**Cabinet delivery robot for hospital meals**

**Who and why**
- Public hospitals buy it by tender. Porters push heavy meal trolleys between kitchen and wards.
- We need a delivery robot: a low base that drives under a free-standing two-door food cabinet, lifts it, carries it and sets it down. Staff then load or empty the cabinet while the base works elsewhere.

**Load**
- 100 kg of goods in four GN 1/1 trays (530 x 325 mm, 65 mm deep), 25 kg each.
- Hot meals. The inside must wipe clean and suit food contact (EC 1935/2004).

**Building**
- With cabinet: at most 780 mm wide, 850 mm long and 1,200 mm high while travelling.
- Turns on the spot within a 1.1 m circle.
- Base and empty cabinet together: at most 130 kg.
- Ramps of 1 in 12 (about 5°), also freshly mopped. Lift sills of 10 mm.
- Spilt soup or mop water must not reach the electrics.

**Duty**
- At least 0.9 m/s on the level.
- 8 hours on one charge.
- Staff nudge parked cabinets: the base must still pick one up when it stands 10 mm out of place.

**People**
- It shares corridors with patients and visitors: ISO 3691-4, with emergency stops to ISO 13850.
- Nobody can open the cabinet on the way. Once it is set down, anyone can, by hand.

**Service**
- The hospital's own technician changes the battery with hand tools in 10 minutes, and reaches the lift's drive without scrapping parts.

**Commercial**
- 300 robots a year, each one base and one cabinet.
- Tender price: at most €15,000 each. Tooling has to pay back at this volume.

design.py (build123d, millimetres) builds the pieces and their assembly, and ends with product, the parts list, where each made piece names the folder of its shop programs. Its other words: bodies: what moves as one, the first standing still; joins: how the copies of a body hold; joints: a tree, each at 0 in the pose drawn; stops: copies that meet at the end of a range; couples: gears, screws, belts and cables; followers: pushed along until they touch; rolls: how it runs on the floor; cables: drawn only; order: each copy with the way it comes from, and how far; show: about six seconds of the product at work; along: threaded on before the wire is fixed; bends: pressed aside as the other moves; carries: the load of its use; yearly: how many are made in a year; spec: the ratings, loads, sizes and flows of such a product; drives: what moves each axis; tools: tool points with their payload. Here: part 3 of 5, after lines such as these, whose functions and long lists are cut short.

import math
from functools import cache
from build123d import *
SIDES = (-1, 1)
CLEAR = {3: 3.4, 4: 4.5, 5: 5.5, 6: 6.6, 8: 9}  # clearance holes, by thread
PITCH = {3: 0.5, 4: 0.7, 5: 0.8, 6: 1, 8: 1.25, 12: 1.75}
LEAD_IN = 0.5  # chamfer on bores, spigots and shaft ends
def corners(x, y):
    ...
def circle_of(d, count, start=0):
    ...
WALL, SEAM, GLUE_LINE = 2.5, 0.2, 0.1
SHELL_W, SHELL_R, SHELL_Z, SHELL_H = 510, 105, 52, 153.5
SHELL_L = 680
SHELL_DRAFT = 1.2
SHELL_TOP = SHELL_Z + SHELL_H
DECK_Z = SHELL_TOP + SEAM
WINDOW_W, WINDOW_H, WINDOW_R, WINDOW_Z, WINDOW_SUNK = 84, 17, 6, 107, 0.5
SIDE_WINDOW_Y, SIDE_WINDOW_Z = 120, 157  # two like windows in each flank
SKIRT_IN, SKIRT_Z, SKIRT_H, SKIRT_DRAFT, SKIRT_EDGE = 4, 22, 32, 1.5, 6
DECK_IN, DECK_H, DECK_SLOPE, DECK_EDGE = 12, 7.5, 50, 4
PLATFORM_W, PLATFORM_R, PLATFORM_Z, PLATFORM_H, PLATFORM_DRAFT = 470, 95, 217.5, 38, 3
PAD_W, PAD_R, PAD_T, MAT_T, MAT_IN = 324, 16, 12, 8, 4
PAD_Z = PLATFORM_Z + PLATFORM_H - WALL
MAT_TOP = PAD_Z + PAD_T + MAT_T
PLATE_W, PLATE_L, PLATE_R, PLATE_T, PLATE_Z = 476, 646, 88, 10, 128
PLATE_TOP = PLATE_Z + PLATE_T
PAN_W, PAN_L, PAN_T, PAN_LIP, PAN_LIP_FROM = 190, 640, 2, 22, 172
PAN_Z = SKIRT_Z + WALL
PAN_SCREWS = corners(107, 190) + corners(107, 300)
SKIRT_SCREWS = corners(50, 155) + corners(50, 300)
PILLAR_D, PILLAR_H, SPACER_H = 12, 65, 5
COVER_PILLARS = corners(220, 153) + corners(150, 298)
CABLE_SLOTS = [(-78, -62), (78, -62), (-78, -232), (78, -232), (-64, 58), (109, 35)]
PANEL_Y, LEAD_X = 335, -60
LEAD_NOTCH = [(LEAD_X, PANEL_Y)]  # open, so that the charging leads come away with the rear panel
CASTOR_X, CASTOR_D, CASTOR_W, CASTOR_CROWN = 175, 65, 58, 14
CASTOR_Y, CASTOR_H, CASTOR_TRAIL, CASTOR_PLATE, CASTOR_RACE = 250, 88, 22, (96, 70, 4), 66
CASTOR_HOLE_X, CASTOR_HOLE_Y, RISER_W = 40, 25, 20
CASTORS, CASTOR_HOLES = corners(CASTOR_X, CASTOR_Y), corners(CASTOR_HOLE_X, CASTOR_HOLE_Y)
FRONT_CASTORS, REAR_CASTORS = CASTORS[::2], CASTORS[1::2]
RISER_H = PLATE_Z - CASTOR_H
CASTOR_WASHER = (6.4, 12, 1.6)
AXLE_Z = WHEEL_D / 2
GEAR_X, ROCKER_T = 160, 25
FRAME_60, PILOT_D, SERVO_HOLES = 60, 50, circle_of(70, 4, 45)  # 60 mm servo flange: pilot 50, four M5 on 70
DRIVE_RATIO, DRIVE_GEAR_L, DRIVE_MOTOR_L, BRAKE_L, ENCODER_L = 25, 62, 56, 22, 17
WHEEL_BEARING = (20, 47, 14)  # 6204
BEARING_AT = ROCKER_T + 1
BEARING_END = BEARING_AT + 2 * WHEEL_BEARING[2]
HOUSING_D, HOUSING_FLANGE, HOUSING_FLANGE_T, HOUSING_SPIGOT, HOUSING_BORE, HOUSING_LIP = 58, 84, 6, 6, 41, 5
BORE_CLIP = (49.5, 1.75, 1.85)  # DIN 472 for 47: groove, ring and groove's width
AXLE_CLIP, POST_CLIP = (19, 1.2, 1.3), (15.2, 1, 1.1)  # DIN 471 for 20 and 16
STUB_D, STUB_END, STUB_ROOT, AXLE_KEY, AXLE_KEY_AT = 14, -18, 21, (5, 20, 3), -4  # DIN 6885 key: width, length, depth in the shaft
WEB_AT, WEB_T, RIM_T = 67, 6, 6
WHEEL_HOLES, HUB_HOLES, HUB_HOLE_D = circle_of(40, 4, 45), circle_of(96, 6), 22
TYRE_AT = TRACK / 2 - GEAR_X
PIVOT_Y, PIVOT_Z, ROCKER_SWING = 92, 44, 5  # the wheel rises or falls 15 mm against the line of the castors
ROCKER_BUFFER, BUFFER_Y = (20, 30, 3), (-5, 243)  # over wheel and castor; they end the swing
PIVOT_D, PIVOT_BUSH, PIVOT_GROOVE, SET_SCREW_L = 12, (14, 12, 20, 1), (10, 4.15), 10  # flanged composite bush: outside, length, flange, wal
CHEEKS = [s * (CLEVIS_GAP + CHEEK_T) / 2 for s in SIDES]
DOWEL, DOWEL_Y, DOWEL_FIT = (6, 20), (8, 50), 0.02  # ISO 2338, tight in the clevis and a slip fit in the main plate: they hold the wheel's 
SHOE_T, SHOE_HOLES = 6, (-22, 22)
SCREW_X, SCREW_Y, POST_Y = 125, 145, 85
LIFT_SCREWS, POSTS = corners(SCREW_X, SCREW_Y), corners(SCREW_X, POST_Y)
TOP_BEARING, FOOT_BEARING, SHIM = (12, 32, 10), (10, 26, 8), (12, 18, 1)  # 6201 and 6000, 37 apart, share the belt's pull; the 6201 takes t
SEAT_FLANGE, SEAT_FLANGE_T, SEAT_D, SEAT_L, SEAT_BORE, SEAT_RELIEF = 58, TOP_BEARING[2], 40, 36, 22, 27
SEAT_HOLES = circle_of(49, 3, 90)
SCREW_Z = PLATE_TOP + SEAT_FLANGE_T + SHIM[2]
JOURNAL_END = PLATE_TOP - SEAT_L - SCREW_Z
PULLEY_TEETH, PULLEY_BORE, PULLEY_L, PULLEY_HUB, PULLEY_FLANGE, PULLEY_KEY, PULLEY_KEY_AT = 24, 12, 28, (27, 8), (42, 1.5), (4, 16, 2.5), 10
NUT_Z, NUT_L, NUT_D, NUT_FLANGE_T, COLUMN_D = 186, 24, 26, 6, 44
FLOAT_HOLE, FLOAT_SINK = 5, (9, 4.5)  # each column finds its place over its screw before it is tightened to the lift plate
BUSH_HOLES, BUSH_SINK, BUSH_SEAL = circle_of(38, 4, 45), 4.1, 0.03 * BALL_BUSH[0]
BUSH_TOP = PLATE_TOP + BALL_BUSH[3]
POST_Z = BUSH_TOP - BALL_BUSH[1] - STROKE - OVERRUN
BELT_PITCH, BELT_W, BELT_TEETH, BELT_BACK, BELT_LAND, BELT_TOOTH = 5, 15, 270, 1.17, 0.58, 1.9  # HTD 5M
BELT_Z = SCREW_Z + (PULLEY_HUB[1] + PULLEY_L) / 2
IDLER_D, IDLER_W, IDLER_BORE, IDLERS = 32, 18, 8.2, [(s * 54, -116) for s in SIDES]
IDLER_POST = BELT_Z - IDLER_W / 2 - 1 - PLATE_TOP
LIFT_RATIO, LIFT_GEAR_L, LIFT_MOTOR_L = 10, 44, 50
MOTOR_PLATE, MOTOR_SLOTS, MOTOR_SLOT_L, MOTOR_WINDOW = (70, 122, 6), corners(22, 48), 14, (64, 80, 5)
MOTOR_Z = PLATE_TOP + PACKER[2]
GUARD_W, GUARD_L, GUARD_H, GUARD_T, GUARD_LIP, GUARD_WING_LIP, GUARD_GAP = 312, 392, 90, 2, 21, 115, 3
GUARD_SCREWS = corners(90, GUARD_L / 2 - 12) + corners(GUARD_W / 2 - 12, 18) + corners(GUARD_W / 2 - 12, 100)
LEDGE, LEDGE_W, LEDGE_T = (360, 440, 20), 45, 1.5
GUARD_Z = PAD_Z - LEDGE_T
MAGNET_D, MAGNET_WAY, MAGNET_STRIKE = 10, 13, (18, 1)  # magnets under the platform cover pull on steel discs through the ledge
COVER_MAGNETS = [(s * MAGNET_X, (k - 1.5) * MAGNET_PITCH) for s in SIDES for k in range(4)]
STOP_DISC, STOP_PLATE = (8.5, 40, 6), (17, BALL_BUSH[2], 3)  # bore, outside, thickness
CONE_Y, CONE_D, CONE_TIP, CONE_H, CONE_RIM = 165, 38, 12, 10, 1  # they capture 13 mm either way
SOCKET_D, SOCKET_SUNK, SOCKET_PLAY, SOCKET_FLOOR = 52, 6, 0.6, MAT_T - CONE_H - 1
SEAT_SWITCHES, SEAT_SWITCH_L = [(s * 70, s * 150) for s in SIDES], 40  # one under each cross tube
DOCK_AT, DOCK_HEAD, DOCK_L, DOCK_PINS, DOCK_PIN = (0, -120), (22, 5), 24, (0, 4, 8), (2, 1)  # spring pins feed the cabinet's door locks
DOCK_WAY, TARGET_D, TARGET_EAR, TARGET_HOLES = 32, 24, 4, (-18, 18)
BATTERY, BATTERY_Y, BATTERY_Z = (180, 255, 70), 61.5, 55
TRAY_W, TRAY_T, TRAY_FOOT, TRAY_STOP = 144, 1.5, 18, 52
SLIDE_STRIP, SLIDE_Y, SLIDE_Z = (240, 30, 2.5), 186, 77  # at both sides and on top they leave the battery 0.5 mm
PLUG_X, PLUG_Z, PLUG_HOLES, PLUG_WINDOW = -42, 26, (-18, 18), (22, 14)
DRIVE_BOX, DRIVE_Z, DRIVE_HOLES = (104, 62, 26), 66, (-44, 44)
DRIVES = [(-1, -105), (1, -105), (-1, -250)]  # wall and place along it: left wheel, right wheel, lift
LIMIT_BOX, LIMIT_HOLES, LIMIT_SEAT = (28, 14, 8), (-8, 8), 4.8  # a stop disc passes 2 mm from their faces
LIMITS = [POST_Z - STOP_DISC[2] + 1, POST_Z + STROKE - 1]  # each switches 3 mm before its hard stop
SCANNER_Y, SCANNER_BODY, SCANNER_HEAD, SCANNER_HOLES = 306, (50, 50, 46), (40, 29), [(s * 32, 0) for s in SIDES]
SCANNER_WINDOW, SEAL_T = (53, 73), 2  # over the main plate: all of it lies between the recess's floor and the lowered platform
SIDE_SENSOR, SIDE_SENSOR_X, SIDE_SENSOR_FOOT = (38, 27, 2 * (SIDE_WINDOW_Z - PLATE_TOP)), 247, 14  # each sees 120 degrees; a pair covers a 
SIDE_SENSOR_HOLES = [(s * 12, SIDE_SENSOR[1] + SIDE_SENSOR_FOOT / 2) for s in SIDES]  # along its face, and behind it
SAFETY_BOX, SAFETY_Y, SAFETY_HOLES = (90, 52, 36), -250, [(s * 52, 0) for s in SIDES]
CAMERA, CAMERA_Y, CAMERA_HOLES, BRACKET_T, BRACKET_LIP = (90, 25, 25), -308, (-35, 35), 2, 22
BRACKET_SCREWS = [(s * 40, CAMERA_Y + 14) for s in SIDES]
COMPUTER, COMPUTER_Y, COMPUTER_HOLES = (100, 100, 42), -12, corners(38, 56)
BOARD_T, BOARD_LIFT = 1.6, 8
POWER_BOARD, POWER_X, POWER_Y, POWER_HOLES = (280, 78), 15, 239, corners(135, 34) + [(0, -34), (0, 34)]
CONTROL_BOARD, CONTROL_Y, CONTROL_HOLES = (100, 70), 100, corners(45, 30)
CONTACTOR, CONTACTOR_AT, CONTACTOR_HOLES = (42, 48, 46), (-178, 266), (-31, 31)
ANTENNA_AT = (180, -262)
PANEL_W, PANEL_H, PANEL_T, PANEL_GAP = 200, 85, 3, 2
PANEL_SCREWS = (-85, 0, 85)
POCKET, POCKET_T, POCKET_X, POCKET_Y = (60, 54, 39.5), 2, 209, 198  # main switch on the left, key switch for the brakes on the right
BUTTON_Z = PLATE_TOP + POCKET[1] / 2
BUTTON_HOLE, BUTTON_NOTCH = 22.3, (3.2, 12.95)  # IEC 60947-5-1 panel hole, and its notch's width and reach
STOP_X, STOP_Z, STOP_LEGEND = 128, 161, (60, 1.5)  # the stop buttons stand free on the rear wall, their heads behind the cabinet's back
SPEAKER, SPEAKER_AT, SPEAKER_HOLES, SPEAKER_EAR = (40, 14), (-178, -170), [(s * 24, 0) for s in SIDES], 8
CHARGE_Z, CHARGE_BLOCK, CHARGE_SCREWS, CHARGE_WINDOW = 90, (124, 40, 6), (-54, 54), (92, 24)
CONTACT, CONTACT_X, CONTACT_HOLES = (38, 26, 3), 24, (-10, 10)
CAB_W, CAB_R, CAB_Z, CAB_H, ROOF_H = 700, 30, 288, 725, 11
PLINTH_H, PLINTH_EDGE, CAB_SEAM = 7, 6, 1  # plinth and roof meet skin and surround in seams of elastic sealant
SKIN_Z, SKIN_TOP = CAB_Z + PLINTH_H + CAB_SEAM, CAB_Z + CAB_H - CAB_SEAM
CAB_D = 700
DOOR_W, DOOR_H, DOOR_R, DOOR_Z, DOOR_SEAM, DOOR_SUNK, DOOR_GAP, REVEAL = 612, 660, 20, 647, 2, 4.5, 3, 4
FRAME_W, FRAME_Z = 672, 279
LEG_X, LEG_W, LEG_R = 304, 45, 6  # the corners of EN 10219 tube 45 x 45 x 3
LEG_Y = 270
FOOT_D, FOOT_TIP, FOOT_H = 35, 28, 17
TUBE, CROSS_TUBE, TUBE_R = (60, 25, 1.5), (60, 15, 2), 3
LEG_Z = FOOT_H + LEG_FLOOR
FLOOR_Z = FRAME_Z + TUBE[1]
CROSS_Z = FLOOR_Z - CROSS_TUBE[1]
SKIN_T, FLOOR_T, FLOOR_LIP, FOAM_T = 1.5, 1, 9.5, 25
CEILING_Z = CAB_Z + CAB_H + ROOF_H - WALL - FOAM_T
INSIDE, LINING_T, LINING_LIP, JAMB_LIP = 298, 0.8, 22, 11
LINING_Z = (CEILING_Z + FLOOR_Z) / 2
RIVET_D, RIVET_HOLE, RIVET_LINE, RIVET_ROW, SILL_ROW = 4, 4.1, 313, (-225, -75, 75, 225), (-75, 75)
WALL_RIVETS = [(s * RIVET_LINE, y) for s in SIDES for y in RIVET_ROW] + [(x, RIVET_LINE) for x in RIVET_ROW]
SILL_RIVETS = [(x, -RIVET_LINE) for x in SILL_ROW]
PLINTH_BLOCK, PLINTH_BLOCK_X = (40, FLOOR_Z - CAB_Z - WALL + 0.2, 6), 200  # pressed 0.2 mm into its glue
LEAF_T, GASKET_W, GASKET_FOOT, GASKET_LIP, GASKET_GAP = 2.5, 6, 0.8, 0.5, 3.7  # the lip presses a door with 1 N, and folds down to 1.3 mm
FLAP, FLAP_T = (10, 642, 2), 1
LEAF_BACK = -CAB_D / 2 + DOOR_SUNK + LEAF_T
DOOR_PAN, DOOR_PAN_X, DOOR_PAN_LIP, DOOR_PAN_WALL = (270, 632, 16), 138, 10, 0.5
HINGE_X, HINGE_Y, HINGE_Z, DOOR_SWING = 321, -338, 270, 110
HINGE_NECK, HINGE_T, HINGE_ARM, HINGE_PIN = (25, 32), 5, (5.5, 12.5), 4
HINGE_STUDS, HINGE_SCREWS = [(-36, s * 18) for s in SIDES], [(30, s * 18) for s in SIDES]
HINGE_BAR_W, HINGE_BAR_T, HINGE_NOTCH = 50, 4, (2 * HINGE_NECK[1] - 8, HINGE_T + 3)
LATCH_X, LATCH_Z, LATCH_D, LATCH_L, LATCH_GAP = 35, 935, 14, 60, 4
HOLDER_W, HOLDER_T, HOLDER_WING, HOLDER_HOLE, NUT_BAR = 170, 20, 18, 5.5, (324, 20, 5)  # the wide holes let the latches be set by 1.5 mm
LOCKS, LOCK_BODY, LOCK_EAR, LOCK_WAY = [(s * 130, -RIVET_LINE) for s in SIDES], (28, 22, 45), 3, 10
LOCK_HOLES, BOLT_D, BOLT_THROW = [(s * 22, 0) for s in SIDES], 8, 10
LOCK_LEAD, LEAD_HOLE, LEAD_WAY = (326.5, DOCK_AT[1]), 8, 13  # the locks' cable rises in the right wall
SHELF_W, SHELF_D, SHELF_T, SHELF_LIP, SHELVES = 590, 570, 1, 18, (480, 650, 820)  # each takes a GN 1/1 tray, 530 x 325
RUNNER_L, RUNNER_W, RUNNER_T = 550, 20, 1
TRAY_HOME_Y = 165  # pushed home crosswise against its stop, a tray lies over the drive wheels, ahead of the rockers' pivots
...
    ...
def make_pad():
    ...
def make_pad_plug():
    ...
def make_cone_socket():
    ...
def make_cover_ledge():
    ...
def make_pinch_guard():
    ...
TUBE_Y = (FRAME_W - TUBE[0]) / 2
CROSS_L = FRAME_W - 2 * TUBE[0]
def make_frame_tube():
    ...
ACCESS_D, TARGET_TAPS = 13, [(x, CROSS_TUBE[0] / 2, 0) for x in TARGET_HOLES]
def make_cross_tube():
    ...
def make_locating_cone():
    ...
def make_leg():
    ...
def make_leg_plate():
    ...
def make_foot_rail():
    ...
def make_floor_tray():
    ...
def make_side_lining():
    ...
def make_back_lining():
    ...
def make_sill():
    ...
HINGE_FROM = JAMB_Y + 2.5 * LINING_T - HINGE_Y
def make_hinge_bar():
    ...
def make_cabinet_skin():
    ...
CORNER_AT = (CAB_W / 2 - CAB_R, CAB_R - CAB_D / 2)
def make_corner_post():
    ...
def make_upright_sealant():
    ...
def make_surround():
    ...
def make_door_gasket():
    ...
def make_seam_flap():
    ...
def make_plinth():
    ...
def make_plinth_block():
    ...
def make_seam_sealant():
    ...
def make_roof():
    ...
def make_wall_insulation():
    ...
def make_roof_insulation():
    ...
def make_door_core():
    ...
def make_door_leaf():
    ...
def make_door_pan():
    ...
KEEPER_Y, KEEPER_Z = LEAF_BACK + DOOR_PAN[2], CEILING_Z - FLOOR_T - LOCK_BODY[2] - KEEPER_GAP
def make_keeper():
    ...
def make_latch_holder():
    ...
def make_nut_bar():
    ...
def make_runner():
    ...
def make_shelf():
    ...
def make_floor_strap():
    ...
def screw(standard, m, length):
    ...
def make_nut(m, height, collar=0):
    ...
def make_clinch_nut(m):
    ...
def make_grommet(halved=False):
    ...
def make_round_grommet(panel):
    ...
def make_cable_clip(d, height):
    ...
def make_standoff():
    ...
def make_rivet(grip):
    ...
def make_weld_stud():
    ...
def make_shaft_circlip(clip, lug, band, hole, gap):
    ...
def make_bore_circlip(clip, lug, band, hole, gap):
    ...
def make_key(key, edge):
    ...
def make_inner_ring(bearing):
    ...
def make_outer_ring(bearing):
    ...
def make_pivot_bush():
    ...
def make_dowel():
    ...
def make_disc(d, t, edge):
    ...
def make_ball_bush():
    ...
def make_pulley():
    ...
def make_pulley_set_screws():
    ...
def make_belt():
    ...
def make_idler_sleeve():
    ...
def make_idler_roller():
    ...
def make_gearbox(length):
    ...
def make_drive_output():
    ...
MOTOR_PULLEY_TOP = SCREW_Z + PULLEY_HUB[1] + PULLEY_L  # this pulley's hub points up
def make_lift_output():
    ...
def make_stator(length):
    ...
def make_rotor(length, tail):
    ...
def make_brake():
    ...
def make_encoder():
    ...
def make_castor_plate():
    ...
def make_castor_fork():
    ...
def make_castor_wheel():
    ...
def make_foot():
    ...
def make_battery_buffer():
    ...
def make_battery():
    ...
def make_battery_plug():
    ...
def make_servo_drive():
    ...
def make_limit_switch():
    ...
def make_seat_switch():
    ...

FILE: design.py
def make_scanner():
    (w, length, h), (d, rise), (low, high) = SCANNER_BODY, SCANNER_HEAD, SCANNER_WINDOW
    with BuildPart() as scanner:  # its head stands in the recess
        extrude(rounded(w, length, 6), amount=h)
        extrude(slots(w + 28, 14), amount=3)
        revolve(half_section((0, h), (d, h), (d, low), (d - 1, low), (d - 5, high), (d - 4, high), (d - 4, h + rise, 1), (0, h + rise)))
        holes(CLEAR[4], SCANNER_HOLES)
    return scanner.part


def make_side_sensor():
    w, depth, h = SIDE_SENSOR
    with BuildPart() as sensor:  # y = 0 is its face, and it looks toward -y
        extrude(rounded(w, depth, 3, [(0, depth / 2)]), amount=h)
        extrude(rounded(w, 2 * SIDE_SENSOR_FOOT, 3, [(0, depth)]), amount=3)
        stretch(slots(w - 10, 12, [(0, h / 2)], Plane.XZ), Y, 0, 0.5, CUT)  # emitter and receiver
        holes(CLEAR[4], SIDE_SENSOR_HOLES)
    return sensor.part


def make_safety_controller():
    w, length, h = SAFETY_BOX
    with BuildPart() as controller:
        extrude(rounded(w, length, 3), amount=h)
        extrude(slots(w + 28, 14), amount=3)
        holes(CLEAR[4], SAFETY_HOLES)
    return controller.part


def make_dock_plug():
    (d, h), (pin, out) = DOCK_HEAD, DOCK_PIN
    with BuildPart() as plug:  # z = 0 seats on the lift plate; the pins are drawn pressed, and stand 2 mm higher when free
        revolve(half_section((0, -DOCK_L), (12, -DOCK_L, LEAD_IN), (12, 0), (d, 0), (d, h, 1), (0, h)))
        disc(pin, h, h + out, [(x, 0) for x in DOCK_PINS])
    return plug.part


def make_dock_target():
    back, mid = CROSS_TUBE[0] / 2 - CONE_Y - DOCK_AT[1], CROSS_TUBE[1] / 2
    face = DOCK_HEAD[1] + DOCK_PIN[1] - MAT_T
    with BuildPart() as target:  # z = 0 is the cross tube's underside
        disc(TARGET_D, face, mid + 5)
        block(-TARGET_D / 2, TARGET_D / 2, back, 0, mid - 5, mid + 5)
        block(-TARGET_D, TARGET_D, back, back + TARGET_EAR, mid - 5, mid + 5)
        for x in DOCK_PINS:  # gaps between its contact rings
            add(ring(2 * x + 3.5, 2 * x + 4.5, 0.3).moved(Pos(0, 0, face)), mode=CUT)
        cross_holes(CLEAR[3], [(x, back, mid) for x in TARGET_HOLES], Y, TARGET_EAR)
    return target.part


def make_camera():
    w, depth, h = CAMERA
    with BuildPart() as camera:  # y = 0 is its back
        stretch(slots(w, h, plane=Plane.XZ), Y, -depth, 0)
        cross_holes(9, [(x, -depth, 0) for x in CAMERA_EYES], Y, 1)  # lenses and projector
        cross_holes(3, [(x / 2, 0, 0) for x in CAMERA_HOLES], (0, -1, 0), 6)
    return camera.part


def make_computer():
    w, length, h = COMPUTER
    with BuildPart() as computer:
        extrude(rounded(w, length, 4), amount=h)
        extrude(rounded(w - 8, length + 24, 4), amount=3)
        with Locations((0, 0, h)), GridLocations(9, 0, 10, 1):  # cooling fins
            Box(5, length, 16, mode=CUT)
        holes(CLEAR[4], COMPUTER_HOLES)
    return computer.part


def make_contactor():
    w, length, h = CONTACTOR
    with BuildPart() as contactor:
        extrude(rounded(w, length, 8), amount=h)
        extrude(slots(length + 28, 16, turn=90), amount=3)
        holes(CLEAR[4], [(0, y) for y in CONTACTOR_HOLES])
    return contactor.part


def make_antenna():
    with BuildPart() as antenna:
        revolve(half_section((0, 0), (44, 0), (44, 15, 5), (0, 15)))
    return antenna.part


def make_speaker():
    d, depth = SPEAKER
    with BuildPart() as speaker:  # it sounds toward +z
        revolve(half_section((0, -depth), (d - 12, -depth), (d, -5), (d, 0), (d - 4, 0), (10, -4), (0, -4)))
        disc(9, -SPEAKER_EAR, 0, SPEAKER_HOLES)
        holes(CLEAR[3], SPEAKER_HOLES)
    return speaker.part


# Panel switches: z = 0 is the panel's front.
STOP_DEPTH, SWITCH_DEPTH, KEY_DEPTH = 47, 36, 45


def make_switch_collar():
    with BuildPart() as collar:
        disc(29.5, 0, 11)
        disc(22, -13, 0)
        holes(18.2, [(0, 0)], 5, 11)
    return collar.part

def make_switch_ring():
    with BuildPart() as nut:
        disc(29, -8, -POCKET_T)
        holes(2.9, circle_of(29, 12))
        holes(22, [(0, 0)])
    return nut.part


def make_stop_head():
    with BuildPart() as head:
        revolve(outline((0, 10), (9, 10), (9, 20), (20, 20, 1.5), (20, 39, 9.5), (0, 39), plane=Plane.XZ))
    return head.part


def make_switch_knob():
    with BuildPart() as knob:
        disc(18, 5, 11)
        disc(26, 11, 15)
        stretch(slots(32, 8, turn=90), Z, 15, 27)
    return knob.part


def make_contact_block(depth):
    with BuildPart() as contacts:
        stretch(rounded(29.5, 29.5, 2), Z, -19, -13)
        for s in SIDES:
            block(s * 0.15, s * 9.85, -19, 19, -depth, -19)
        with Locations(*[(x, y, 8 - depth) for x, y in corners(5, 19)]):  # the wires go in here
            Box(4.5, 12, 4.5, mode=CUT)
        holes(6.5, corners(5, 14), -depth, 3 - depth)
        disc(5.5, 1 - depth, 3.4 - depth, corners(5, 14))  # terminal screws
        with Locations(*[(x, y, 1 - depth) for x, y in corners(5, 14)]):
            Box(5.5, 1, 1.6, mode=CUT)
    return contacts.part


def make_key_switch_head():
    with BuildPart() as head:
        revolve(half_section((16, -16), (22, -16), (22, 0), (30, 0), (30, 9, 1.5), (19, 9), (19, 2), (0, 2), (0, -2), (16, -2)))
        block(-1.5, 1.5, 10.3, 12.7, -1.6, 0)  # this lug sits in the hole's notch
    return head.part


def make_key_switch_nut():
    with BuildPart() as nut:
        disc(28.6, -POCKET_T - 5, -POCKET_T)
        holes(2.4, circle_of(29.2, 12))
        holes(22, [(0, 0)])
    return nut.part


def make_key_switch_lock():
    with BuildPart() as lock:  # the key is drawn out, which it can be only with the brakes on
        revolve(half_section((0, 2), (19, 2), (19, 11.5, 0.6), (0, 11.5)))
        with Locations(Location((0, 0, 11.5), (0, 0, 45))):
            Box(2, 8, 12, mode=CUT)
    return lock.part


def make_key_switch_contacts():
    with BuildPart() as contacts:
        block(-15, 15, -17, 17, -20, -12)
        holes(22, [(0, 0)], -16, -12)
        for s in SIDES:
            block(s * 5.1, s * 14.9, -20, 20, -KEY_DEPTH, -20)
        with Locations(*[(x, y, 8 - KEY_DEPTH) for x, y in corners(10, 20)]):  # the wires go in here
            Box(5, 8, 4, mode=CUT)
        holes(6.6, corners(10, 15), -KEY_DEPTH, 4 - KEY_DEPTH)
        disc(5.8, 2 - KEY_DEPTH, 4 - KEY_DEPTH, corners(10, 15))  # terminal screws
    return contacts.part


# Concealed swan-neck hinge: the pin lies on z, the shut door along -x.
HINGE_WALL = INSIDE + LINING_T + HINGE_BAR_T - HINGE_X


def make_hinge_frame():
    half, stop = HINGE_T / 2 + 0.1, HINGE_FROM
    with BuildPart() as frame:
        block(HINGE_WALL, HINGE_WALL + 4, stop, 38, -25, 25)
        block(HINGE_WALL, HINGE_WALL + 4, HINGE_ARM[0], HINGE_NECK[1] - 2, -half, half, CUT)
        block(HINGE_WALL, -8, stop, HINGE_ARM[0], -half, half)  # stops the open door
        cheek = outline((HINGE_WALL, stop), (-7, stop, 1), (-4.5, -4.5, 4), (4.5, -4.5, 4), (4.5, 8, 6), (HINGE_WALL + 4, 24), (HINGE_WALL, 24))
        stretch(cheek, Z, half, half + 3)
        stretch(cheek, Z, -half - 3, -half)
        disc(HINGE_PIN, -half, half)
        cross_holes(4, [(HINGE_WALL, u, v) for u, v in HINGE_SCREWS], X, 4)
    return frame.part


def make_hinge_neck():
    (inner, outer), (near, far), foot = HINGE_NECK, HINGE_ARM, LEAF_BACK - HINGE_Y
    with BuildSketch() as arm:  # drawn with the door open
        Circle(4.5)
        SlotCenterPoint((-1.5, (near + far) / 4), (0, 0), 7)
        with Locations((-outer, near)):
            Rectangle(outer, far - near, align=(Align.MIN, Align.MIN))
        Circle(outer, mode=Mode.INTERSECT)
    with BuildSketch() as neck:
        Circle(outer)
        Circle(inner, mode=CUT)
        end = math.radians(180 - DOOR_SWING - 22)
        add(outline((0, 0), (60 * math.cos(end), 60 * math.sin(end)), (-60, 60), (-60, foot), (-10, foot)), mode=Mode.INTERSECT)
        add(arm.sketch, rotation=-DOOR_SWING)
        Circle(HINGE_PIN / 2 + 0.03, mode=CUT)
    with BuildPart() as leaf:
        extrude(neck.sketch, amount=HINGE_T / 2, both=True)
        block(-44, -inner - 1, foot, foot + 3, -28, 28)
        cross_holes(CLEAR[5], [(u, foot, v) for u, v in HINGE_STUDS], Y, 3)
        cross_holes(6.8, [(u, foot, v) for u, v in HINGE_STUDS], Y, 1)
    return leaf.part


LATCH_RIM, PLUNGER_D, LATCH_PRESS, LATCH_TRAVEL, STRIKE_D, STRIKE_T = (17, 0.6), 8.5, 1.8, 25, 19.5, 1.5
PLUNGER_OUT = LATCH_GAP - STRIKE_T


def make_latch_barrel():
    (rim, rim_t), body, bore = LATCH_RIM, LATCH_D - 0.3, PLUNGER_D + 0.2
    with BuildPart() as barrel:  # z = 0 seats on the holder
        revolve(half_section((0, -LATCH_L), (body, -LATCH_L, 0.8), (body, 0), (rim, 0), (rim, rim_t), (bore, rim_t), (bore, 2 - LATCH_L), (0, 2 - LATCH_L)))
        with Locations((0, 0, -2 - 0.3 * LATCH_L)), PolarLocations(LATCH_D / 2 - 0.22, 4):  # ribs that bite into the hole, as they sit
            Box(0.6, 0.8, 0.6 * LATCH_L)
    return barrel.part


def make_latch_plunger():
    with BuildPart() as plunger:
        revolve(half_section((0, PLUNGER_OUT), (PLUNGER_D, PLUNGER_OUT, 0.4), (PLUNGER_D, PLUNGER_OUT - LATCH_TRAVEL - 14), (0, PLUNGER_OUT - LATCH_TRAVEL - 14)))
        add(ring(PLUNGER_D - 2.4, PLUNGER_D - 1.8, 0.5).moved(Pos(0, 0, PLUNGER_OUT - 0.5)), mode=CUT)  # round the magnet
    return plunger.part


def make_latch_strike():
    with BuildPart() as strike:
        revolve(half_section((6, PLUNGER_OUT), (STRIKE_D, PLUNGER_OUT), (STRIKE_D, LATCH_GAP), (3.2, LATCH_GAP), (3.2, LATCH_GAP - 0.1)))
    return strike.part


# Door lock: z = 0 seats on the ceiling, and the bolt is thrown toward +z.
BOLT_FROM = LOCK_BODY[2] - 2.5 * BOLT_THROW


def make_lock_body():
    w, depth, h = LOCK_BODY
    with BuildPart() as body:  # the wide holes in its ears let it be set to its keeper
        extrude(rounded(w, depth, 3), amount=h)
        extrude(slots(w + 30, 14), amount=LOCK_EAR)
        holes(HOLDER_HOLE, LOCK_HOLES)
        holes(BOLT_D + 0.2, [(0, 0)], BOLT_FROM, h)
    return body.part


def make_lock_bolt():
    tip = LOCK_BODY[2] + 1
    with BuildPart() as bolt:
        revolve(half_section((0, BOLT_FROM), (BOLT_D, BOLT_FROM), (BOLT_D, tip, 2), (0, tip)))
    return bolt.part


# ---------------------------------------------------------------- places

LEFT, FRONT = (-1, 0, 0), (0, -1, 0)


def at(points, z=0, way=Z, turn=0):
    """Places over (x, y) points at one height, or at (x, y, z) points, with the piece's z along a direction."""
    across = Y if way[0] else X
    return [Plane((*p, z)[:3], x_dir=across, z_dir=way).location * Rot(0, 0, turn) for p in points]


def on(places, points=((0, 0),), z=0, way=Z):
    return [place * spot for place in places for spot in at(points, z, way)]


def on_shell(way, along, z, out):
    """The place on the wall of the shell that faces a direction, so far outside its face."""
    lean, way, up = math.radians(SHELL_DRAFT), Vector(way), Vector(Z)
    reach = (SHELL_W if way.X else SHELL_L) / 2 - (z - SHELL_Z) * math.tan(lean)
    wall = Plane(way * reach + up.cross(way) * along + up * z, x_dir=up.cross(way), z_dir=way * math.cos(lean) + up * math.sin(lean))
    return wall.offset(out).location


ORIGIN = [(0, 0)]
AXLES = [Location((s * GEAR_X, 0, AXLE_Z), (0, s * 90, 0)) for s in SIDES]
ROCKERS, CLEVISES = at([(x, 0, AXLE_Z) for x, _ in PIVOTS], way=X), at(PIVOTS, PIVOT_Z, X)
SHOES = at(REAR_CASTORS[:1], SHOE_TOP, DOWN, 180) + at(REAR_CASTORS[1:], SHOE_TOP, DOWN)
SPINDLES = [Location((*p, SCREW_Z), (0, 0, pulley_phase(p))) for p in LIFT_SCREWS]
LIFT_MOTOR, MOTOR_TOP = at([(0, MOTOR_Y)], MOTOR_Z), MOTOR_Z + MOTOR_PLATE[2]
MOTOR_SHAFT = [place * Rot(0, 0, pulley_phase((0, MOTOR_Y))) for place in LIFT_MOTOR]
PULLEYS = SPINDLES + on(MOTOR_SHAFT, z=MOTOR_PULLEY_TOP - MOTOR_Z, way=DOWN)
DRIVE_PLACES = [at([(s * (PAN_W / 2 - PAN_T), y, DRIVE_Z)], way=(-s, 0, 0))[0] for s, y in DRIVES]
LIMIT_PLACES = at([(PAN_W / 2, POST_Y, z) for z in LIMITS], way=X)
PANEL = Plane((0, PANEL_Y, 0), x_dir=LEFT, z_dir=Y).location
POCKETS = [Plane((s * POCKET_X, POCKET_Y, BUTTON_Z), x_dir=(0, s, 0), z_dir=(s, 0, 0)).location for s in SIDES]
MAIN_SWITCH, RELEASE_SWITCH = POCKETS[:1], POCKETS[1:]
STOP_BUTTONS = [on_shell(Y, -s * STOP_X, STOP_Z, STOP_LEGEND[1]) for s in SIDES]
WINDOWS = [on_shell(FRONT, 0, WINDOW_Z, -WALL)] + [on_shell((s, 0, 0), y, SIDE_WINDOW_Z, -WALL) for s, y in corners(1, SIDE_WINDOW_Y)]
SIDE_SENSORS = [Location((x, y, PLATE_TOP), (0, 0, math.copysign(90, x))) for x, y in corners(SIDE_SENSOR_X, SIDE_WINDOW_Y)]
SLIDE_X = PAN_W / 2 - PAN_T
CONTACTS = on([PANEL], [(s * CONTACT_X, CHARGE_Z) for s in SIDES], PANEL_T + CHARGE_BLOCK[2])
PLUG = Pos(PLUG_X, BATTERY_Y - TRAY_T, BATTERY_Z + PLUG_Z)
BOARD_Z = PLATE_TOP + BOARD_LIFT
LANE, LOW, HIGH = BOARD_Z + 5.6, PLATE_TOP + 5, PLATE_TOP + 30  # heights of the cable runs over the main plate
HANGING = PAD_Z - (LANE - PLATE_TOP)  # the run under the lift plate
LANES = {"left feed": -232, "left sensors": -175, "lift": -91, "left": -81, "right": -72, "brakes": -66.5, "battery": -60, "ethernet": 69, "camera": 78, "bus": 84, "safety": 92, "antenna": 158, "scanner": 166,
         "right sensors": 175, "right feed": 232}
CLIPS = {name: [(LANES[lane], y) for lane, ys in runs.items() for y in ys] for name, runs in {
    "Cable clip": {"lift": (115, 0, -110, -165), "left": (115, 0), "right": (115, 0), "ethernet": (-165,), "bus": (-20,), "safety": (115, 0, -110, -185), "scanner": (-90, 60),
                   **{f"{hand} {lane}": ys for hand in ("left", "right") for lane, ys in (("sensors", (-70, 60)), ("feed", (-185,)))}},
    "Large cable clip": {"battery": (115,)}, "Low cable clip": {"camera": (-185, -110), "antenna": (-190, -45)}}.items()}
DOCK_LANE = -40
PLATFORM_CLIPS = [(x, y) for x in (SEAT_SWITCHES[0][0], DOCK_LANE) for y in (-60, 10)]
FLOOR_CLIPS = [(x, DOCK_AT[1]) for x in (90, 200)]
LEGS = corners(LEG_X, LEG_Y)
SIDE_WALLS = at([(-INSIDE, 0, LINING_Z)], way=LEFT) + at([(INSIDE, 0, LINING_Z)], way=X)
BACK_WALL = at([(0, INSIDE, LINING_Z)], way=Y)
DOORS = [Location((0, LEAF_BACK, DOOR_Z), (0, 180 * (s < 0), 0)) * Rot(90, 0, 0) for s in SIDES]
DOOR_BACKS = at([(s * DOOR_PAN_X, LEAF_BACK, DOOR_Z) for s in SIDES], way=Y)
HINGES = [Location((s * HINGE_X, HINGE_Y, LINING_Z + v * HINGE_Z), (0, 180 * (s < 0), 0)) for s in SIDES for v in SIDES]
LATCH_Y = LEAF_BACK + DOOR_PAN[2] + LATCH_GAP
LATCHES = at([(s * LATCH_X, LATCH_Y, LATCH_Z) for s in SIDES], way=FRONT)
RUNNERS = [Location((s * INSIDE, 0, z), (0, 0, 180 * (s > 0))) for s in SIDES for z in SHELVES]
TRAY_STOPS = at([(0, TRAY_HOME_Y, z + SHELF_T) for z in SHELVES] + [(0, TRAY_HOME_Y, FLOOR_Z + FLOOR_T)], way=DOWN, turn=-90)
TRAY_STOPS += at([(0, TRAY_HOME_Y - TRAY_ROOM, z + SHELF_T) for z in SHELVES], way=DOWN, turn=90)  # ahead of the trays
HOLDER_SEAT = CEILING_Z - FLOOR_T - HOLDER_WING
LOCK_PLACES = at(LOCKS, CEILING_Z - FLOOR_T, DOWN)
CORNER_POSTS = [Location((s * CORNER_AT[0], CORNER_AT[1], LINING_Z), (0, 180 * (s < 0), 0)) for s in SIDES]
TUBE_MOUTH = (CROSS_L / 2, LOCK_LEAD[1], FRAME_Z + TUBE[1] / 2)
PLINTH_BLOCKS = [Rot(0, 0, 90 * k) * place for k in range(4) for place in at([(s * PLINTH_BLOCK_X, FRAME_W / 2 + 2.5, FLOOR_Z - PLINTH_BLOCK[1] / 2) for s in SIDES], way=Y)]
STUD_POINTS = [(u, LEAF_BACK - HINGE_Y, v) for u, v in HINGE_STUDS]
CAP, BUTTON, SUNK, GRUB = "ISO4762", "ISO7380", "ISO10642", "ISO4026"

# Each set of screws: standard, thread, length and places. All that end in metal without a lock nut go in with medium thread locker.
SCREWS = {
    "Castor screw": (CAP, 6, 55, at(CASTOR_SCREWS, CASTOR_H - CASTOR_PLATE[2] - CASTOR_WASHER[2], DOWN)),
    "Rear castor screw": (CAP, 6, 12, at(REAR_CASTOR_SCREWS, CASTOR_H - CASTOR_PLATE[2] - CASTOR_WASHER[2], DOWN)),
    "Shoe screw": (SUNK, 6, 16, on(SHOES, SHOE_SINKS, SHOE_T)),
    "Clevis screw": (CAP, 6, 20, at(CLEVIS_SCREWS, PLATE_TOP)),
    "Pivot screw": (GRUB, 4, SET_SCREW_L, at(spread(PIVOTS, [(x, 0) for x in CHEEKS]), PIVOT_Z - PIVOT_GROOVE[0] / 2 - SET_SCREW_L, DOWN)),
    "Housing screw": (CAP, 5, 40, on(AXLES, SERVO_HOLES, ROCKER_T + HOUSING_FLANGE_T)),
    "Wheel screw": (CAP, 6, 12, on(AXLES, WHEEL_HOLES, WEB_AT + WEB_T)),
    "Seat screw": (CAP, 4, 20, at(spread(LIFT_SCREWS, SEAT_HOLES), PLATE_TOP + SEAT_FLANGE_T)),
    "Bush screw": (CAP, 4, 16, at(spread(POSTS, BUSH_HOLES), BUSH_TOP + STOP_PLATE[2])),
    "Nut screw": (CAP, 4, 16, at(COLUMN_SCREWS, NUT_Z, DOWN)),
    "Column screw": (CAP, 4, 16, at(COLUMN_SCREWS, PAD_Z + PAD_T - FLOAT_SINK[1])),
    "Socket screw": (SUNK, 4, 8, at(CONES, PAD_Z + PAD_T + SOCKET_FLOOR)),
    "Post screw": (SUNK, 8, 20, at(POSTS, PAD_Z + PAD_T)),
    "Stop screw": (CAP, 8, 20, at(POSTS, POST_Z - STOP_DISC[2], DOWN)),
    "Motor screw": (CAP, 5, 16, on(LIFT_MOTOR, SERVO_HOLES, MOTOR_PLATE[2])),
    "Tension screw": (CAP, 5, 20, at(MOTOR_SCREWS, MOTOR_TOP + 1)),
    "Idler screw": (CAP, 8, 50, at(IDLERS, PLATE_TOP + IDLER_POST + IDLER_W + 2)),
    "Guard screw": (BUTTON, 4, 12, at(GUARD_SCREWS, GUARD_Z - GUARD_T, DOWN)),
    "Pan screw": (CAP, 5, 12, at(PAN_SCREWS, PLATE_Z - PAN_T, DOWN)),
    "Skirt screw": (BUTTON, 4, 8, at(SKIRT_SCREWS, SKIRT_Z, DOWN)),
    "Drive screw": (BUTTON, 4, 8, on(DRIVE_PLACES, [(u, 0) for u in DRIVE_HOLES], -PAN_T, DOWN)),
    "Limit screw": (CAP, 3, 8, on(LIMIT_PLACES, [(u, 0) for u in LIMIT_HOLES], LIMIT_SEAT)),
    "Plug screw": (BUTTON, 3, 8, on([PLUG], [(u, TRAY_T, 0) for u in PLUG_HOLES], way=Y)),
    "Camera screw": (BUTTON, 3, 6, at([(x / 2, CAMERA_Y + BRACKET_T, WINDOW_Z) for x in CAMERA_HOLES], way=Y)),
    "Bracket screw": (CAP, 4, 10, at(BRACKET_SCREWS, PLATE_Z - BRACKET_T, DOWN)),
    "Unit screw": (CAP, 4, 10, at(UNIT_SCREWS, PLATE_TOP + 3)),
    "Board screw": (BUTTON, 3, 6, at(BOARD_POSTS, BOARD_Z + BOARD_T)),
    "Cover screw": (BUTTON, 4, 20, at(COVER_PILLARS, DECK_Z + DECK_H)),
    "Pocket screw": (CAP, 4, 16, at(POCKET_SCREWS, PLATE_Z, DOWN)),
    "Panel screw": (BUTTON, 4, 12, on([PANEL], [(x, PLATE_Z + PLATE_T / 2) for x in PANEL_SCREWS], PANEL_T)),
    "Speaker screw": (CAP, 3, 16, at(SPEAKER_SCREWS, PLATE_TOP + SPEAKER_EAR)),
    "Block screw": (BUTTON, 4, 16, on([PANEL], BLOCK_SCREWS, PANEL_T + CHARGE_BLOCK[2])),
    "Buffer screw": (BUTTON, 6, 10, on([PANEL], BUFFERS, PANEL_T)),
    "Contact screw": (SUNK, 3, 16, on(CONTACTS, [(u, 0) for u in CONTACT_HOLES], CONTACT[2])),
    "Cone screw": (CAP, 6, 12, at(CONES, CROSS_Z + CROSS_TUBE[2])),
    "Hinge screw": (BUTTON, 4, 10, on(HINGES, [(INSIDE - HINGE_X, u, v) for u, v in HINGE_SCREWS], way=LEFT)),
    "Holder screw": (CAP, 4, 25, at(SILL_RIVETS, HOLDER_SEAT - 0.8, DOWN)),
    "Lock screw": (BUTTON, 4, 10, on(LOCK_PLACES, LOCK_HOLES, LOCK_EAR + 0.8)),
    "Target screw": (CAP, 3, 8, at([(x, y - CONE_Y + TARGET_EAR, CROSS_Z + CROSS_TUBE[1] / 2) for x, y, _ in TARGET_TAPS], way=Y)),
}


def each(piece, places):
    return [place * piece for place in places]


def screws(name):
    standard, m, length, places = SCREWS[name]
    return each(screw(standard, m, length), places)


if __name__ == "__main__":
    wheel_bearings = [place * Pos(0, 0, BEARING_AT + k * WHEEL_BEARING[2]) for place in AXLES for k in (0, 1)]
    drive_motors, lift_motor = on(AXLES, z=-DRIVE_GEAR_L), on(LIFT_MOTOR, z=-LIFT_GEAR_L)
    assembly = Compound(children=[
        *each(make_main_plate(), at(ORIGIN, PLATE_Z)),  # Main plate
        *each(make_belly_pan(), at(ORIGIN, PAN_Z)),  # Belly pan
        *each(make_battery_tray(), at([(0, BATTERY_Y)], BATTERY_Z)),  # Battery tray
        *each(make_battery_guide(), [*[at([(s * SLIDE_X, SLIDE_Y, SLIDE_Z)], way=(-s, 0, 0))[0] for s in SIDES], *at([(0, SLIDE_Y)], PLATE_Z, DOWN, 90)]),  # Battery guide
        *each(make_clinch_nut(4), at(SKIRT_SCREWS, PAN_Z + PAN_T) + at(POCKET_SCREWS, PLATE_TOP + POCKET_T)),  # Clinch nut
        *each(make_clinch_nut(3), on(LIMIT_PLACES, [(u, 0) for u in LIMIT_HOLES], -PAN_T, DOWN)),  # Small clinch nut
        *each(make_grommet(), at(CABLE_SLOTS, PLATE_Z)),  # Grommet
        *each(make_grommet(halved=True), at(LEAD_NOTCH, PLATE_Z)),  # Edge grommet
        *each(make_cable_clip(5, LANE - PLATE_TOP), at(CLIPS["Cable clip"], PLATE_TOP)),  # Cable clip
        *each(make_cable_clip(8, LANE - PLATE_TOP), at(CLIPS["Large cable clip"], PLATE_TOP)),  # Large cable clip
        *each(make_cable_clip(4, LOW - PLATE_TOP), at(CLIPS["Low cable clip"], PLATE_TOP)),  # Low cable clip
        *each(make_castor_riser(), at(spread(FRONT_CASTORS, [(s * CASTOR_HOLE_X, 0) for s in SIDES]), CASTOR_H + RISER_H / 2)),  # Castor riser
        *each(make_castor_plate(), at(CASTORS)),  # Castor plate
        *each(ring(*CASTOR_WASHER), at(CASTOR_SCREWS + REAR_CASTOR_SCREWS, CASTOR_H - CASTOR_PLATE[2], DOWN)),  # Castor washer
        *each(make_castor_fork(), at(CASTORS)),  # Castor fork
        *each(make_castor_wheel(), at([(x, y - CASTOR_TRAIL, CASTOR_D / 2) for x, y in CASTORS], way=X)),  # Castor wheel
        *each(make_clevis(), CLEVISES),  # Clevis
        *each(make_dowel(), at(DOWELS, PLATE_Z - DOWEL[1] / 2)),  # Dowel
        *each(make_pivot_pin(), CLEVISES),  # Pivot pin
        *each(make_pivot_bush(), [at([(x + s * ROCKER_T / 2, y)], PIVOT_Z, (s, 0, 0))[0] for x, y in PIVOTS for s in SIDES]),  # Pivot bush
        *each(make_rocker(), ROCKERS),  # Rocker
        *each(make_rocker_buffer(), at([(x, y) for x, _ in PIVOTS for y in BUFFER_Y], PLATE_Z, DOWN)),  # Rocker buffer
        *each(make_castor_shoe(), SHOES),  # Castor shoe
        *each(make_bearing_housing(), AXLES),  # Bearing housing
        *each(make_outer_ring(WHEEL_BEARING), wheel_bearings),  # Wheel bearing outer
        *each(make_inner_ring(WHEEL_BEARING), wheel_bearings),  # Wheel bearing inner
        *each(make_bore_circlip(BORE_CLIP, 6.4, 4.4, 2.5, 7.3), on(AXLES, z=BEARING_END + 0.05)),  # Bore circlip
        *each(make_axle(), AXLES),  # Axle
        *each(make_shaft_circlip(AXLE_CLIP, 4, 2.6, 2, 3.6), on(AXLES, z=BEARING_AT - AXLE_CLIP[1])),  # Axle circlip
        *each(make_key(AXLE_KEY, 0.3), [place * Location((STUB_D / 2 - AXLE_KEY[2], 0, AXLE_KEY_AT), (0, 90, 0)) for place in AXLES]),  # Axle key
        *each(make_wheel_hub(), AXLES),  # Wheel hub
        *each(make_tyre(), on(AXLES, z=TYRE_AT)),  # Tyre
        *each(make_gearbox(DRIVE_GEAR_L), AXLES),  # Drive gearbox
        *each(make_drive_output(), AXLES),  # Drive output
        *each(make_stator(DRIVE_MOTOR_L), drive_motors),  # Drive stator
        *each(make_rotor(DRIVE_MOTOR_L, BRAKE_L + 8), drive_motors),  # Drive rotor
        *each(make_brake(), on(drive_motors, z=-DRIVE_MOTOR_L)),  # Drive brake
        *each(make_encoder(), on(drive_motors, z=-DRIVE_MOTOR_L - BRAKE_L)),  # Drive encoder
        *each(make_screw_seat(), at(LIFT_SCREWS, PLATE_TOP)),  # Screw seat
        *each(make_outer_ring(FOOT_BEARING), on(SPINDLES, z=JOURNAL_END)),  # Screw bearing outer
        *each(make_inner_ring(FOOT_BEARING), on(SPINDLES, z=JOURNAL_END)),  # Screw bearing inner
        *each(make_outer_ring(TOP_BEARING), at(LIFT_SCREWS, PLATE_TOP)),  # Top bearing outer
        *each(make_inner_ring(TOP_BEARING), at(LIFT_SCREWS, PLATE_TOP)),  # Top bearing inner
        *each(make_bearing_sleeve(), at(LIFT_SCREWS, PLATE_TOP, DOWN)),  # Bearing sleeve
        *each(ring(*SHIM), on(SPINDLES, z=-SHIM[2])),  # Shim ring
        *each(make_lift_screw(), SPINDLES),  # Lift screw
        *each(make_nut(8, 6.8, 2.4), on(SPINDLES, z=JOURNAL_END, way=DOWN)),  # Lock nut
        *each(make_pulley(), PULLEYS),  # Pulley
        *each(make_pulley_set_screws(), PULLEYS),  # Pulley set screws
        *each(make_key(PULLEY_KEY, 0.2), [place * Location((PULLEY_BORE / 2 - PULLEY_KEY[2], 0, PULLEY_KEY_AT), (0, 90, 0)) for place in PULLEYS]),  # Pulley key
        *each(make_belt(), at(ORIGIN, BELT_Z - BELT_W / 2)),  # Belt
        *each(make_idler_post(), at(IDLERS, PLATE_TOP)),  # Idler post
        *each(make_idler_sleeve(), at(IDLERS, PLATE_TOP + IDLER_POST)),  # Idler sleeve
        *each(make_idler_roller(), at(IDLERS, PLATE_TOP + IDLER_POST)),  # Idler roller
        *each(make_motor_packer(), at([(0, y) for _, y in MOTOR_SCREWS[:2]], PLATE_TOP)),  # Motor packer
        *each(make_motor_plate(), LIFT_MOTOR),  # Motor plate
        *each(ring(5.3, 10, 1), at(MOTOR_SCREWS, MOTOR_TOP)),  # Motor washer
        *each(make_gearbox(LIFT_GEAR_L), LIFT_MOTOR),  # Lift gearbox
        *each(make_lift_output(), MOTOR_SHAFT),  # Lift output
        *each(make_stator(LIFT_MOTOR_L), lift_motor),  # Lift stator
        *each(make_rotor(LIFT_MOTOR_L, 8), lift_motor),  # Lift rotor
        *each(make_encoder(), on(lift_motor, z=-LIFT_MOTOR_L)),  # Lift encoder
        *each(make_lift_nut(), at(LIFT_SCREWS, NUT_Z)),  # Lift nut
        *each(make_lift_column(), at(LIFT_SCREWS, NUT_Z + NUT_FLANGE_T)),  # Lift column
        *each(make_ball_bush(), at(POSTS, PLATE_TOP, DOWN)),  # Ball bush
        *each(make_guide_post(), at(POSTS, POST_Z)),  # Guide post

        *each(make_shaft_circlip(POST_CLIP, 3.7, 2.2, 1.7, 3.3), at(POSTS, POST_Z + POST_GROOVE)),  # Post circlip
        *each(make_stop_plate(), at(POSTS, BUSH_TOP)),  # Stop plate
        *each(make_stop_disc(), at(POSTS, POST_Z - STOP_DISC[2])),  # Stop disc
        *each(make_lift_plate(), at(ORIGIN, PAD_Z)),  # Lift plate
        *each(make_pad(), at(ORIGIN, PAD_Z + PAD_T)),  # Pad
        *each(make_pad_plug(), at(PAD_PLUGS, PAD_Z + PAD_T)),  # Pad plug
        *each(make_cone_socket(), at(CONES, PAD_Z + PAD_T)),  # Cone socket
        *each(make_cable_clip(3, PAD_Z - HANGING), at(PLATFORM_CLIPS, PAD_Z, DOWN)),  # Platform clip
        *each(make_seat_switch(), at(SEAT_SWITCHES, MAT_TOP - 1.5)),  # Seat switch
        *each(make_dock_plug(), at([DOCK_AT], PAD_Z + PAD_T)),  # Dock plug
        *each(make_nut(12, 6), at(SEAT_SWITCHES + [DOCK_AT], PAD_Z, DOWN)),  # Switch nut
        *each(make_platform_cover(), at(ORIGIN, PLATFORM_Z)),  # Platform cover
        *each(make_cover_ledge(), at(ORIGIN, GUARD_Z)),  # Cover ledge
        *each(make_disc(MAGNET_D, LEDGE_T, 0.15), at(COVER_MAGNETS, PAD_Z, DOWN)),  # Cover magnet
        *each(make_disc(*MAGNET_STRIKE, 0.1), at(COVER_MAGNETS, GUARD_Z, DOWN)),  # Magnet strike
        *each(make_pinch_guard(), at(ORIGIN, GUARD_Z) + at(ORIGIN, GUARD_Z, turn=180)),  # Pinch guard
        *each(make_battery(), at([(0, BATTERY_Y)], BATTERY_Z)),  # Battery
        *each(make_battery_plug(), [PLUG]),  # Battery plug
        *each(make_servo_drive(), DRIVE_PLACES),  # Servo drive
        *each(make_limit_switch(), LIMIT_PLACES),  # Limit switch
        *each(make_scanner(), at(SCANNERS, PLATE_TOP)),  # Laser scanner
        *each(make_scanner_seal(), at(SCANNERS, PLATE_TOP + SCANNER_BODY[2])),  # Scanner seal
        *each(make_side_sensor(), SIDE_SENSORS),  # Side sensor
        *each(make_safety_controller(), at([(0, SAFETY_Y)], PLATE_TOP)),  # Safety controller
        *each(make_camera_bracket(), at([(0, CAMERA_Y)], PLATE_Z)),  # Camera bracket
        *each(make_camera(), at([(0, CAMERA_Y)], WINDOW_Z)),  # Depth camera
        *each(make_camera_baffle(), at([(0, CAMERA_Y - CAMERA[1], WINDOW_Z)], way=FRONT)),  # Camera baffle
        *each(make_computer(), at([(0, COMPUTER_Y)], PLATE_TOP)),  # Computer
        *each(make_contactor(), at([CONTACTOR_AT], PLATE_TOP)),  # Contactor
        *each(make_antenna(), at([ANTENNA_AT], PLATE_TOP)),  # Antenna
        *each(make_standoff(), at(BOARD_POSTS, PLATE_TOP)),  # Standoff
        *each(make_power_board(), at([(POWER_X, POWER_Y)], BOARD_Z)),  # Power board
        *each(make_controller_board(), at([(0, CONTROL_Y)], BOARD_Z)),  # Controller board
        *each(make_rear_panel(), [PANEL]),  # Rear panel
        *each(make_switch_pocket(), POCKETS),  # Switch pocket
        *each(ring(BUTTON_HOLE, *STOP_LEGEND), on(STOP_BUTTONS, z=-STOP_LEGEND[1])),  # Stop legend
        *each(make_switch_collar(), STOP_BUTTONS),  # Stop button collar
        *each(make_stop_head(), STOP_BUTTONS),  # Stop button head
        *each(make_switch_ring(), on(STOP_BUTTONS, z=POCKET_T - WALL - STOP_LEGEND[1])),  # Stop button ring
        *each(make_contact_block(STOP_DEPTH), STOP_BUTTONS),  # Stop button contacts
        *each(make_switch_collar(), MAIN_SWITCH),  # Main switch collar
        *each(make_switch_knob(), MAIN_SWITCH),  # Main switch knob
        *each(make_switch_ring(), MAIN_SWITCH),  # Main switch ring
        *each(make_contact_block(SWITCH_DEPTH), MAIN_SWITCH),  # Main switch contacts
        *each(make_key_switch_head(), RELEASE_SWITCH),  # Release switch head
        *each(make_key_switch_lock(), RELEASE_SWITCH),  # Release switch lock
        *each(make_key_switch_nut(), RELEASE_SWITCH),  # Release switch ring
        *each(make_key_switch_contacts(), RELEASE_SWITCH),  # Release switch contacts
        *each(make_speaker(), at([SPEAKER_AT], PLATE_TOP, DOWN)),  # Speaker
        *each(make_charge_block(), on([PANEL], [(0, CHARGE_Z)], PANEL_T)),  # Charge block
        *each(make_charge_contact(), CONTACTS),  # Charge contact
        *each(make_nut(3, 2.4, 1.6), on(CONTACTS, [(u, 0) for u in CONTACT_HOLES], -CHARGE_BLOCK[2], DOWN)),  # Contact nut
        *each(make_nut(4, 3.2, 1.8), on([PANEL], BLOCK_SCREWS, way=DOWN)),  # Block nut
        *each(make_battery_buffer(), on([PANEL], BUFFERS)),  # Battery buffer
        *each(make_pillar(), at(COVER_PILLARS, PLATE_TOP)),  # Pillar
        *each(ring(4.3, 10, SPACER_H), at(COVER_PILLARS, SHELL_TOP)),  # Deck spacer
        *each(make_skirt(), at(ORIGIN, SKIRT_Z + SKIRT_H, DOWN)),  # Skirt
        *each(make_shell(), at(ORIGIN, SHELL_Z)),  # Shell
        *each(make_window(), WINDOWS),  # Window
        *each(make_recess_liner(), at(ORIGIN, LINER_Z, DOWN) + at(ORIGIN, LINER_Z, DOWN, 180)),  # Recess liner
        *each(make_bay_seal(), at(ORIGIN, LINER_Z, turn=180) + at(ORIGIN, LINER_Z)),  # Bay seal
        *each(make_deck(), at(ORIGIN, DECK_Z, turn=180) + at(ORIGIN, DECK_Z)),  # Deck
        *each(make_deck_strip(), at(ORIGIN, DECK_Z, turn=180) + at(ORIGIN, DECK_Z)),  # Deck strip
        *each(make_frame_tube(), [Rot(0, 0, 90 * k) * Pos(0, TUBE_Y, FRAME_Z + TUBE[1] / 2) for k in range(4)]),  # Frame tube
        *each(make_cross_tube(), at(CONES, CROSS_Z + CROSS_TUBE[1] / 2)),  # Cross tube
        *each(make_locating_cone(), at(CONES, CROSS_Z)),  # Locating cone
        *each(make_dock_target(), at([DOCK_AT], CROSS_Z)),  # Dock target
        *each(make_round_grommet(TUBE[2]), at([TUBE_MOUTH], way=LEFT)),  # Tube grommet
        *each(make_round_grommet(FLOOR_T), at([LOCK_LEAD], FLOOR_Z + FLOOR_T) + at([LOCK_LEAD], CEILING_Z)),  # Tray grommet
        *each(make_cable_clip(4, LOW - PLATE_TOP), at(FLOOR_CLIPS, FLOOR_Z, DOWN, 90)),  # Floor clip
        *each(make_leg(), at(LEGS, LEG_Z)),  # Leg
        *each(make_leg_plate(), at(LEGS, LEG_Z)),  # Leg plate
        *each(make_foot_rail(), at([(s * LEG_X, 0) for s in SIDES], FOOT_H, turn=90)),  # Foot rail
        *each(make_foot(), at(LEGS, FOOT_H)),  # Foot
        *each(make_floor_tray(), [Location((0, 0, FLOOR_Z + FLOOR_T), (0, 180, 0)), Pos(0, 0, CEILING_Z - FLOOR_T)]),  # Floor tray
        *each(make_side_lining(), SIDE_WALLS),  # Side lining
        *each(make_back_lining(), BACK_WALL),  # Back lining
        *each(make_sill(), at(ORIGIN, FLOOR_Z + FLOOR_T)),  # Sill
        *each(make_runner(), RUNNERS),  # Runner
        *each(make_shelf(), [Pos(0, 0, z) for z in SHELVES]),  # Shelf
        *each(make_runner(), [Location((0, -RUNNER_W / 2, z), (0, 0, 90)) for z in SHELVES]),  # Shelf rib
        *each(make_runner(), TRAY_STOPS),  # Tray stop
        *each(make_floor_strap(), at([(0, TRAY_HOME_Y)], FLOOR_Z + FLOOR_T)),  # Floor strap
        *each(make_rivet(LINING_T + FLOOR_T + TUBE[2]), at(WALL_RIVETS, FLOOR_Z + FLOOR_T + LINING_T)),  # Floor rivet
        *each(make_rivet(FLOOR_T + TUBE[2]), at(SILL_RIVETS, FLOOR_Z + FLOOR_T)),  # Sill rivet
        *each(make_rivet(LINING_T + FLOOR_T), at(WALL_RIVETS, CEILING_Z)),  # Ceiling rivet
        *each(make_hinge_bar(), on(SIDE_WALLS, [(HINGE_Y, s * HINGE_Z) for s in SIDES], LINING_T)),  # Hinge bar
        *each(make_wall_insulation(), on(SIDE_WALLS + BACK_WALL, z=LINING_T + FOAM_T, way=DOWN)),  # Wall insulation
        *each(make_roof_insulation(), at(ORIGIN, CEILING_Z)),  # Roof insulation
        *each(make_cabinet_skin(), at(ORIGIN, SKIN_Z)),  # Cabinet skin
        *each(make_corner_post(), CORNER_POSTS),  # Corner post
        *each(make_upright_sealant(), [Location((-CORNER_AT[0], CORNER_AT[1], SKIN_TOP), (0, 180, 0)), Pos(*CORNER_AT, SKIN_Z)]),  # Upright sealant
        *each(make_plinth(), at(ORIGIN, CAB_Z + PLINTH_H, DOWN)),  # Plinth
        *each(make_plinth_block(), PLINTH_BLOCKS),  # Plinth block
        *each(make_seam_sealant(), at(ORIGIN, SKIN_Z - CAB_SEAM) + at(ORIGIN, SKIN_TOP)),  # Seam sealant
        *each(make_surround(), at([(0, -CAB_D / 2, DOOR_Z)], way=FRONT)),  # Surround
        *each(make_roof(), at(ORIGIN, CAB_Z + CAB_H)),  # Roof
        *each(make_door_gasket(), at([(0, LEAF_BACK + GASKET_GAP, DOOR_Z)], way=FRONT)),  # Door gasket
        *each(make_door_leaf(), DOORS),  # Door leaf
        *each(make_door_core(), DOOR_BACKS),  # Door core
        *each(make_door_pan(), DOOR_BACKS),  # Door pan
        *each(make_keeper(), at([(x, KEEPER_Y) for x, _ in LOCKS], KEEPER_Z)),  # Keeper
        *each(make_seam_flap(), at([(s * (FLAP[0] + SEAM) / 2, LEAF_BACK + DOOR_PAN_WALL, DOOR_Z) for s in SIDES], way=Y)),  # Seam flap
        *each(make_hinge_frame(), HINGES),  # Hinge frame
        *each(make_hinge_neck(), HINGES),  # Hinge neck
        *each(make_weld_stud(), on(HINGES, STUD_POINTS, way=Y)),  # Door stud
        *each(make_nut(5, 4.7, 1.5), on(on(HINGES, STUD_POINTS, way=Y), z=3)),  # Door nut
        *each(make_latch_holder(), at([(0, LATCH_Y + HOLDER_T, LATCH_Z)], way=FRONT)),  # Latch holder
        *each(make_nut_bar(), at([(0, -RIVET_LINE)], CEILING_Z + NUT_BAR[2] / 2)),  # Nut bar
        *each(ring(4.3, 9, 0.8), at(SILL_RIVETS, HOLDER_SEAT, DOWN) + on(LOCK_PLACES, LOCK_HOLES, LOCK_EAR)),  # Holder washer
        *each(make_latch_barrel(), LATCHES),  # Latch barrel
        *each(make_latch_plunger(), LATCHES),  # Latch plunger
        *each(make_latch_strike(), LATCHES),  # Latch strike
        *each(make_lock_body(), LOCK_PLACES),  # Lock body
        *each(make_lock_bolt(), LOCK_PLACES),  # Lock bolt
        *screws("Castor screw"),  # Castor screw
        *screws("Rear castor screw"),  # Rear castor screw
        *screws("Shoe screw"),  # Shoe screw
        *screws("Clevis screw"),  # Clevis screw
        *screws("Pivot screw"),  # Pivot screw
        *screws("Housing screw"),  # Housing screw
        *screws("Wheel screw"),  # Wheel screw
        *screws("Seat screw"),  # Seat screw
        *screws("Bush screw"),  # Bush screw
        *screws("Nut screw"),  # Nut screw
        *screws("Column screw"),  # Column screw
        *screws("Socket screw"),  # Socket screw
        *screws("Post screw"),  # Post screw
        *screws("Stop screw"),  # Stop screw
        *screws("Motor screw"),  # Motor screw
        *screws("Tension screw"),  # Tension screw
        *screws("Idler screw"),  # Idler screw
        *screws("Guard screw"),  # Guard screw
        *screws("Pan screw"),  # Pan screw
        *screws("Skirt screw"),  # Skirt screw
        *screws("Drive screw"),  # Drive screw
        *screws("Limit screw"),  # Limit screw
        *screws("Plug screw"),  # Plug screw
        *screws("Camera screw"),  # Camera screw
        *screws("Bracket screw"),  # Bracket screw
        *screws("Unit screw"),  # Unit screw
        *screws("Board screw"),  # Board screw
        *screws("Cover screw"),  # Cover screw
        *screws("Pocket screw"),  # Pocket screw
        *screws("Panel screw"),  # Panel screw
        *screws("Speaker screw"),  # Speaker screw
        *screws("Block screw"),  # Block screw
        *screws("Buffer screw"),  # Buffer screw
        *screws("Contact screw"),  # Contact screw
        *screws("Cone screw"),  # Cone screw
        *screws("Hinge screw"),  # Hinge screw
        *screws("Holder screw"),  # Holder screw
        *screws("Lock screw"),  # Lock screw
        *screws("Target screw"),  # Target screw
    ])


# ---------------------------------------------------------------- product


def named(piece, *numbers):
    return [f"{piece}-{n}" for n in numbers]


def first(piece, count):
    return named(piece, *range(1, count + 1))


def share(piece, k, count=1):
    """The copies that belong to the k-th of several like units."""
    return named(piece, *range(k * count + 1, (k + 1) * count + 1))


def all_of(name):
    return first(name, len(SCREWS[name][3]))


def made(name, material, finish, **more):
    return {name: {"folder": name.lower().replace(" ", "_"), "material": material, "finish": finish, **more}}


def bought(name, material, finish, grams, **more):
    return {"bought": name, "material": material, "finish": finish, "grams": grams, **more}


def thread(m, start, end, male=False, pitch=None):
    return {"male": male, "d": m, "pitch": pitch or PITCH[m], "from": list(start), "to": list(end)}


def threads(m, points, z0, z1):
    return [thread(m, (x, y, z0), (x, y, z1)) for x, y in points]


ALU, SHEET_ALU, STEEL, STAINLESS = "aluminium 6061-T6", "aluminium 5052-H32", "mild steel S235", "stainless steel 304"
GREY, DARK = "#b4b6c3", "#494953"
DRIVE_UNIT = "servo gear motor 48 V 200 W, planetary gearbox 25:1 with sealed hollow output, 24 V spring brake, 2500-line encoder"
LIFT_UNIT = "servo gear motor 48 V 200 W, planetary gearbox 10:1, 2500-line encoder"
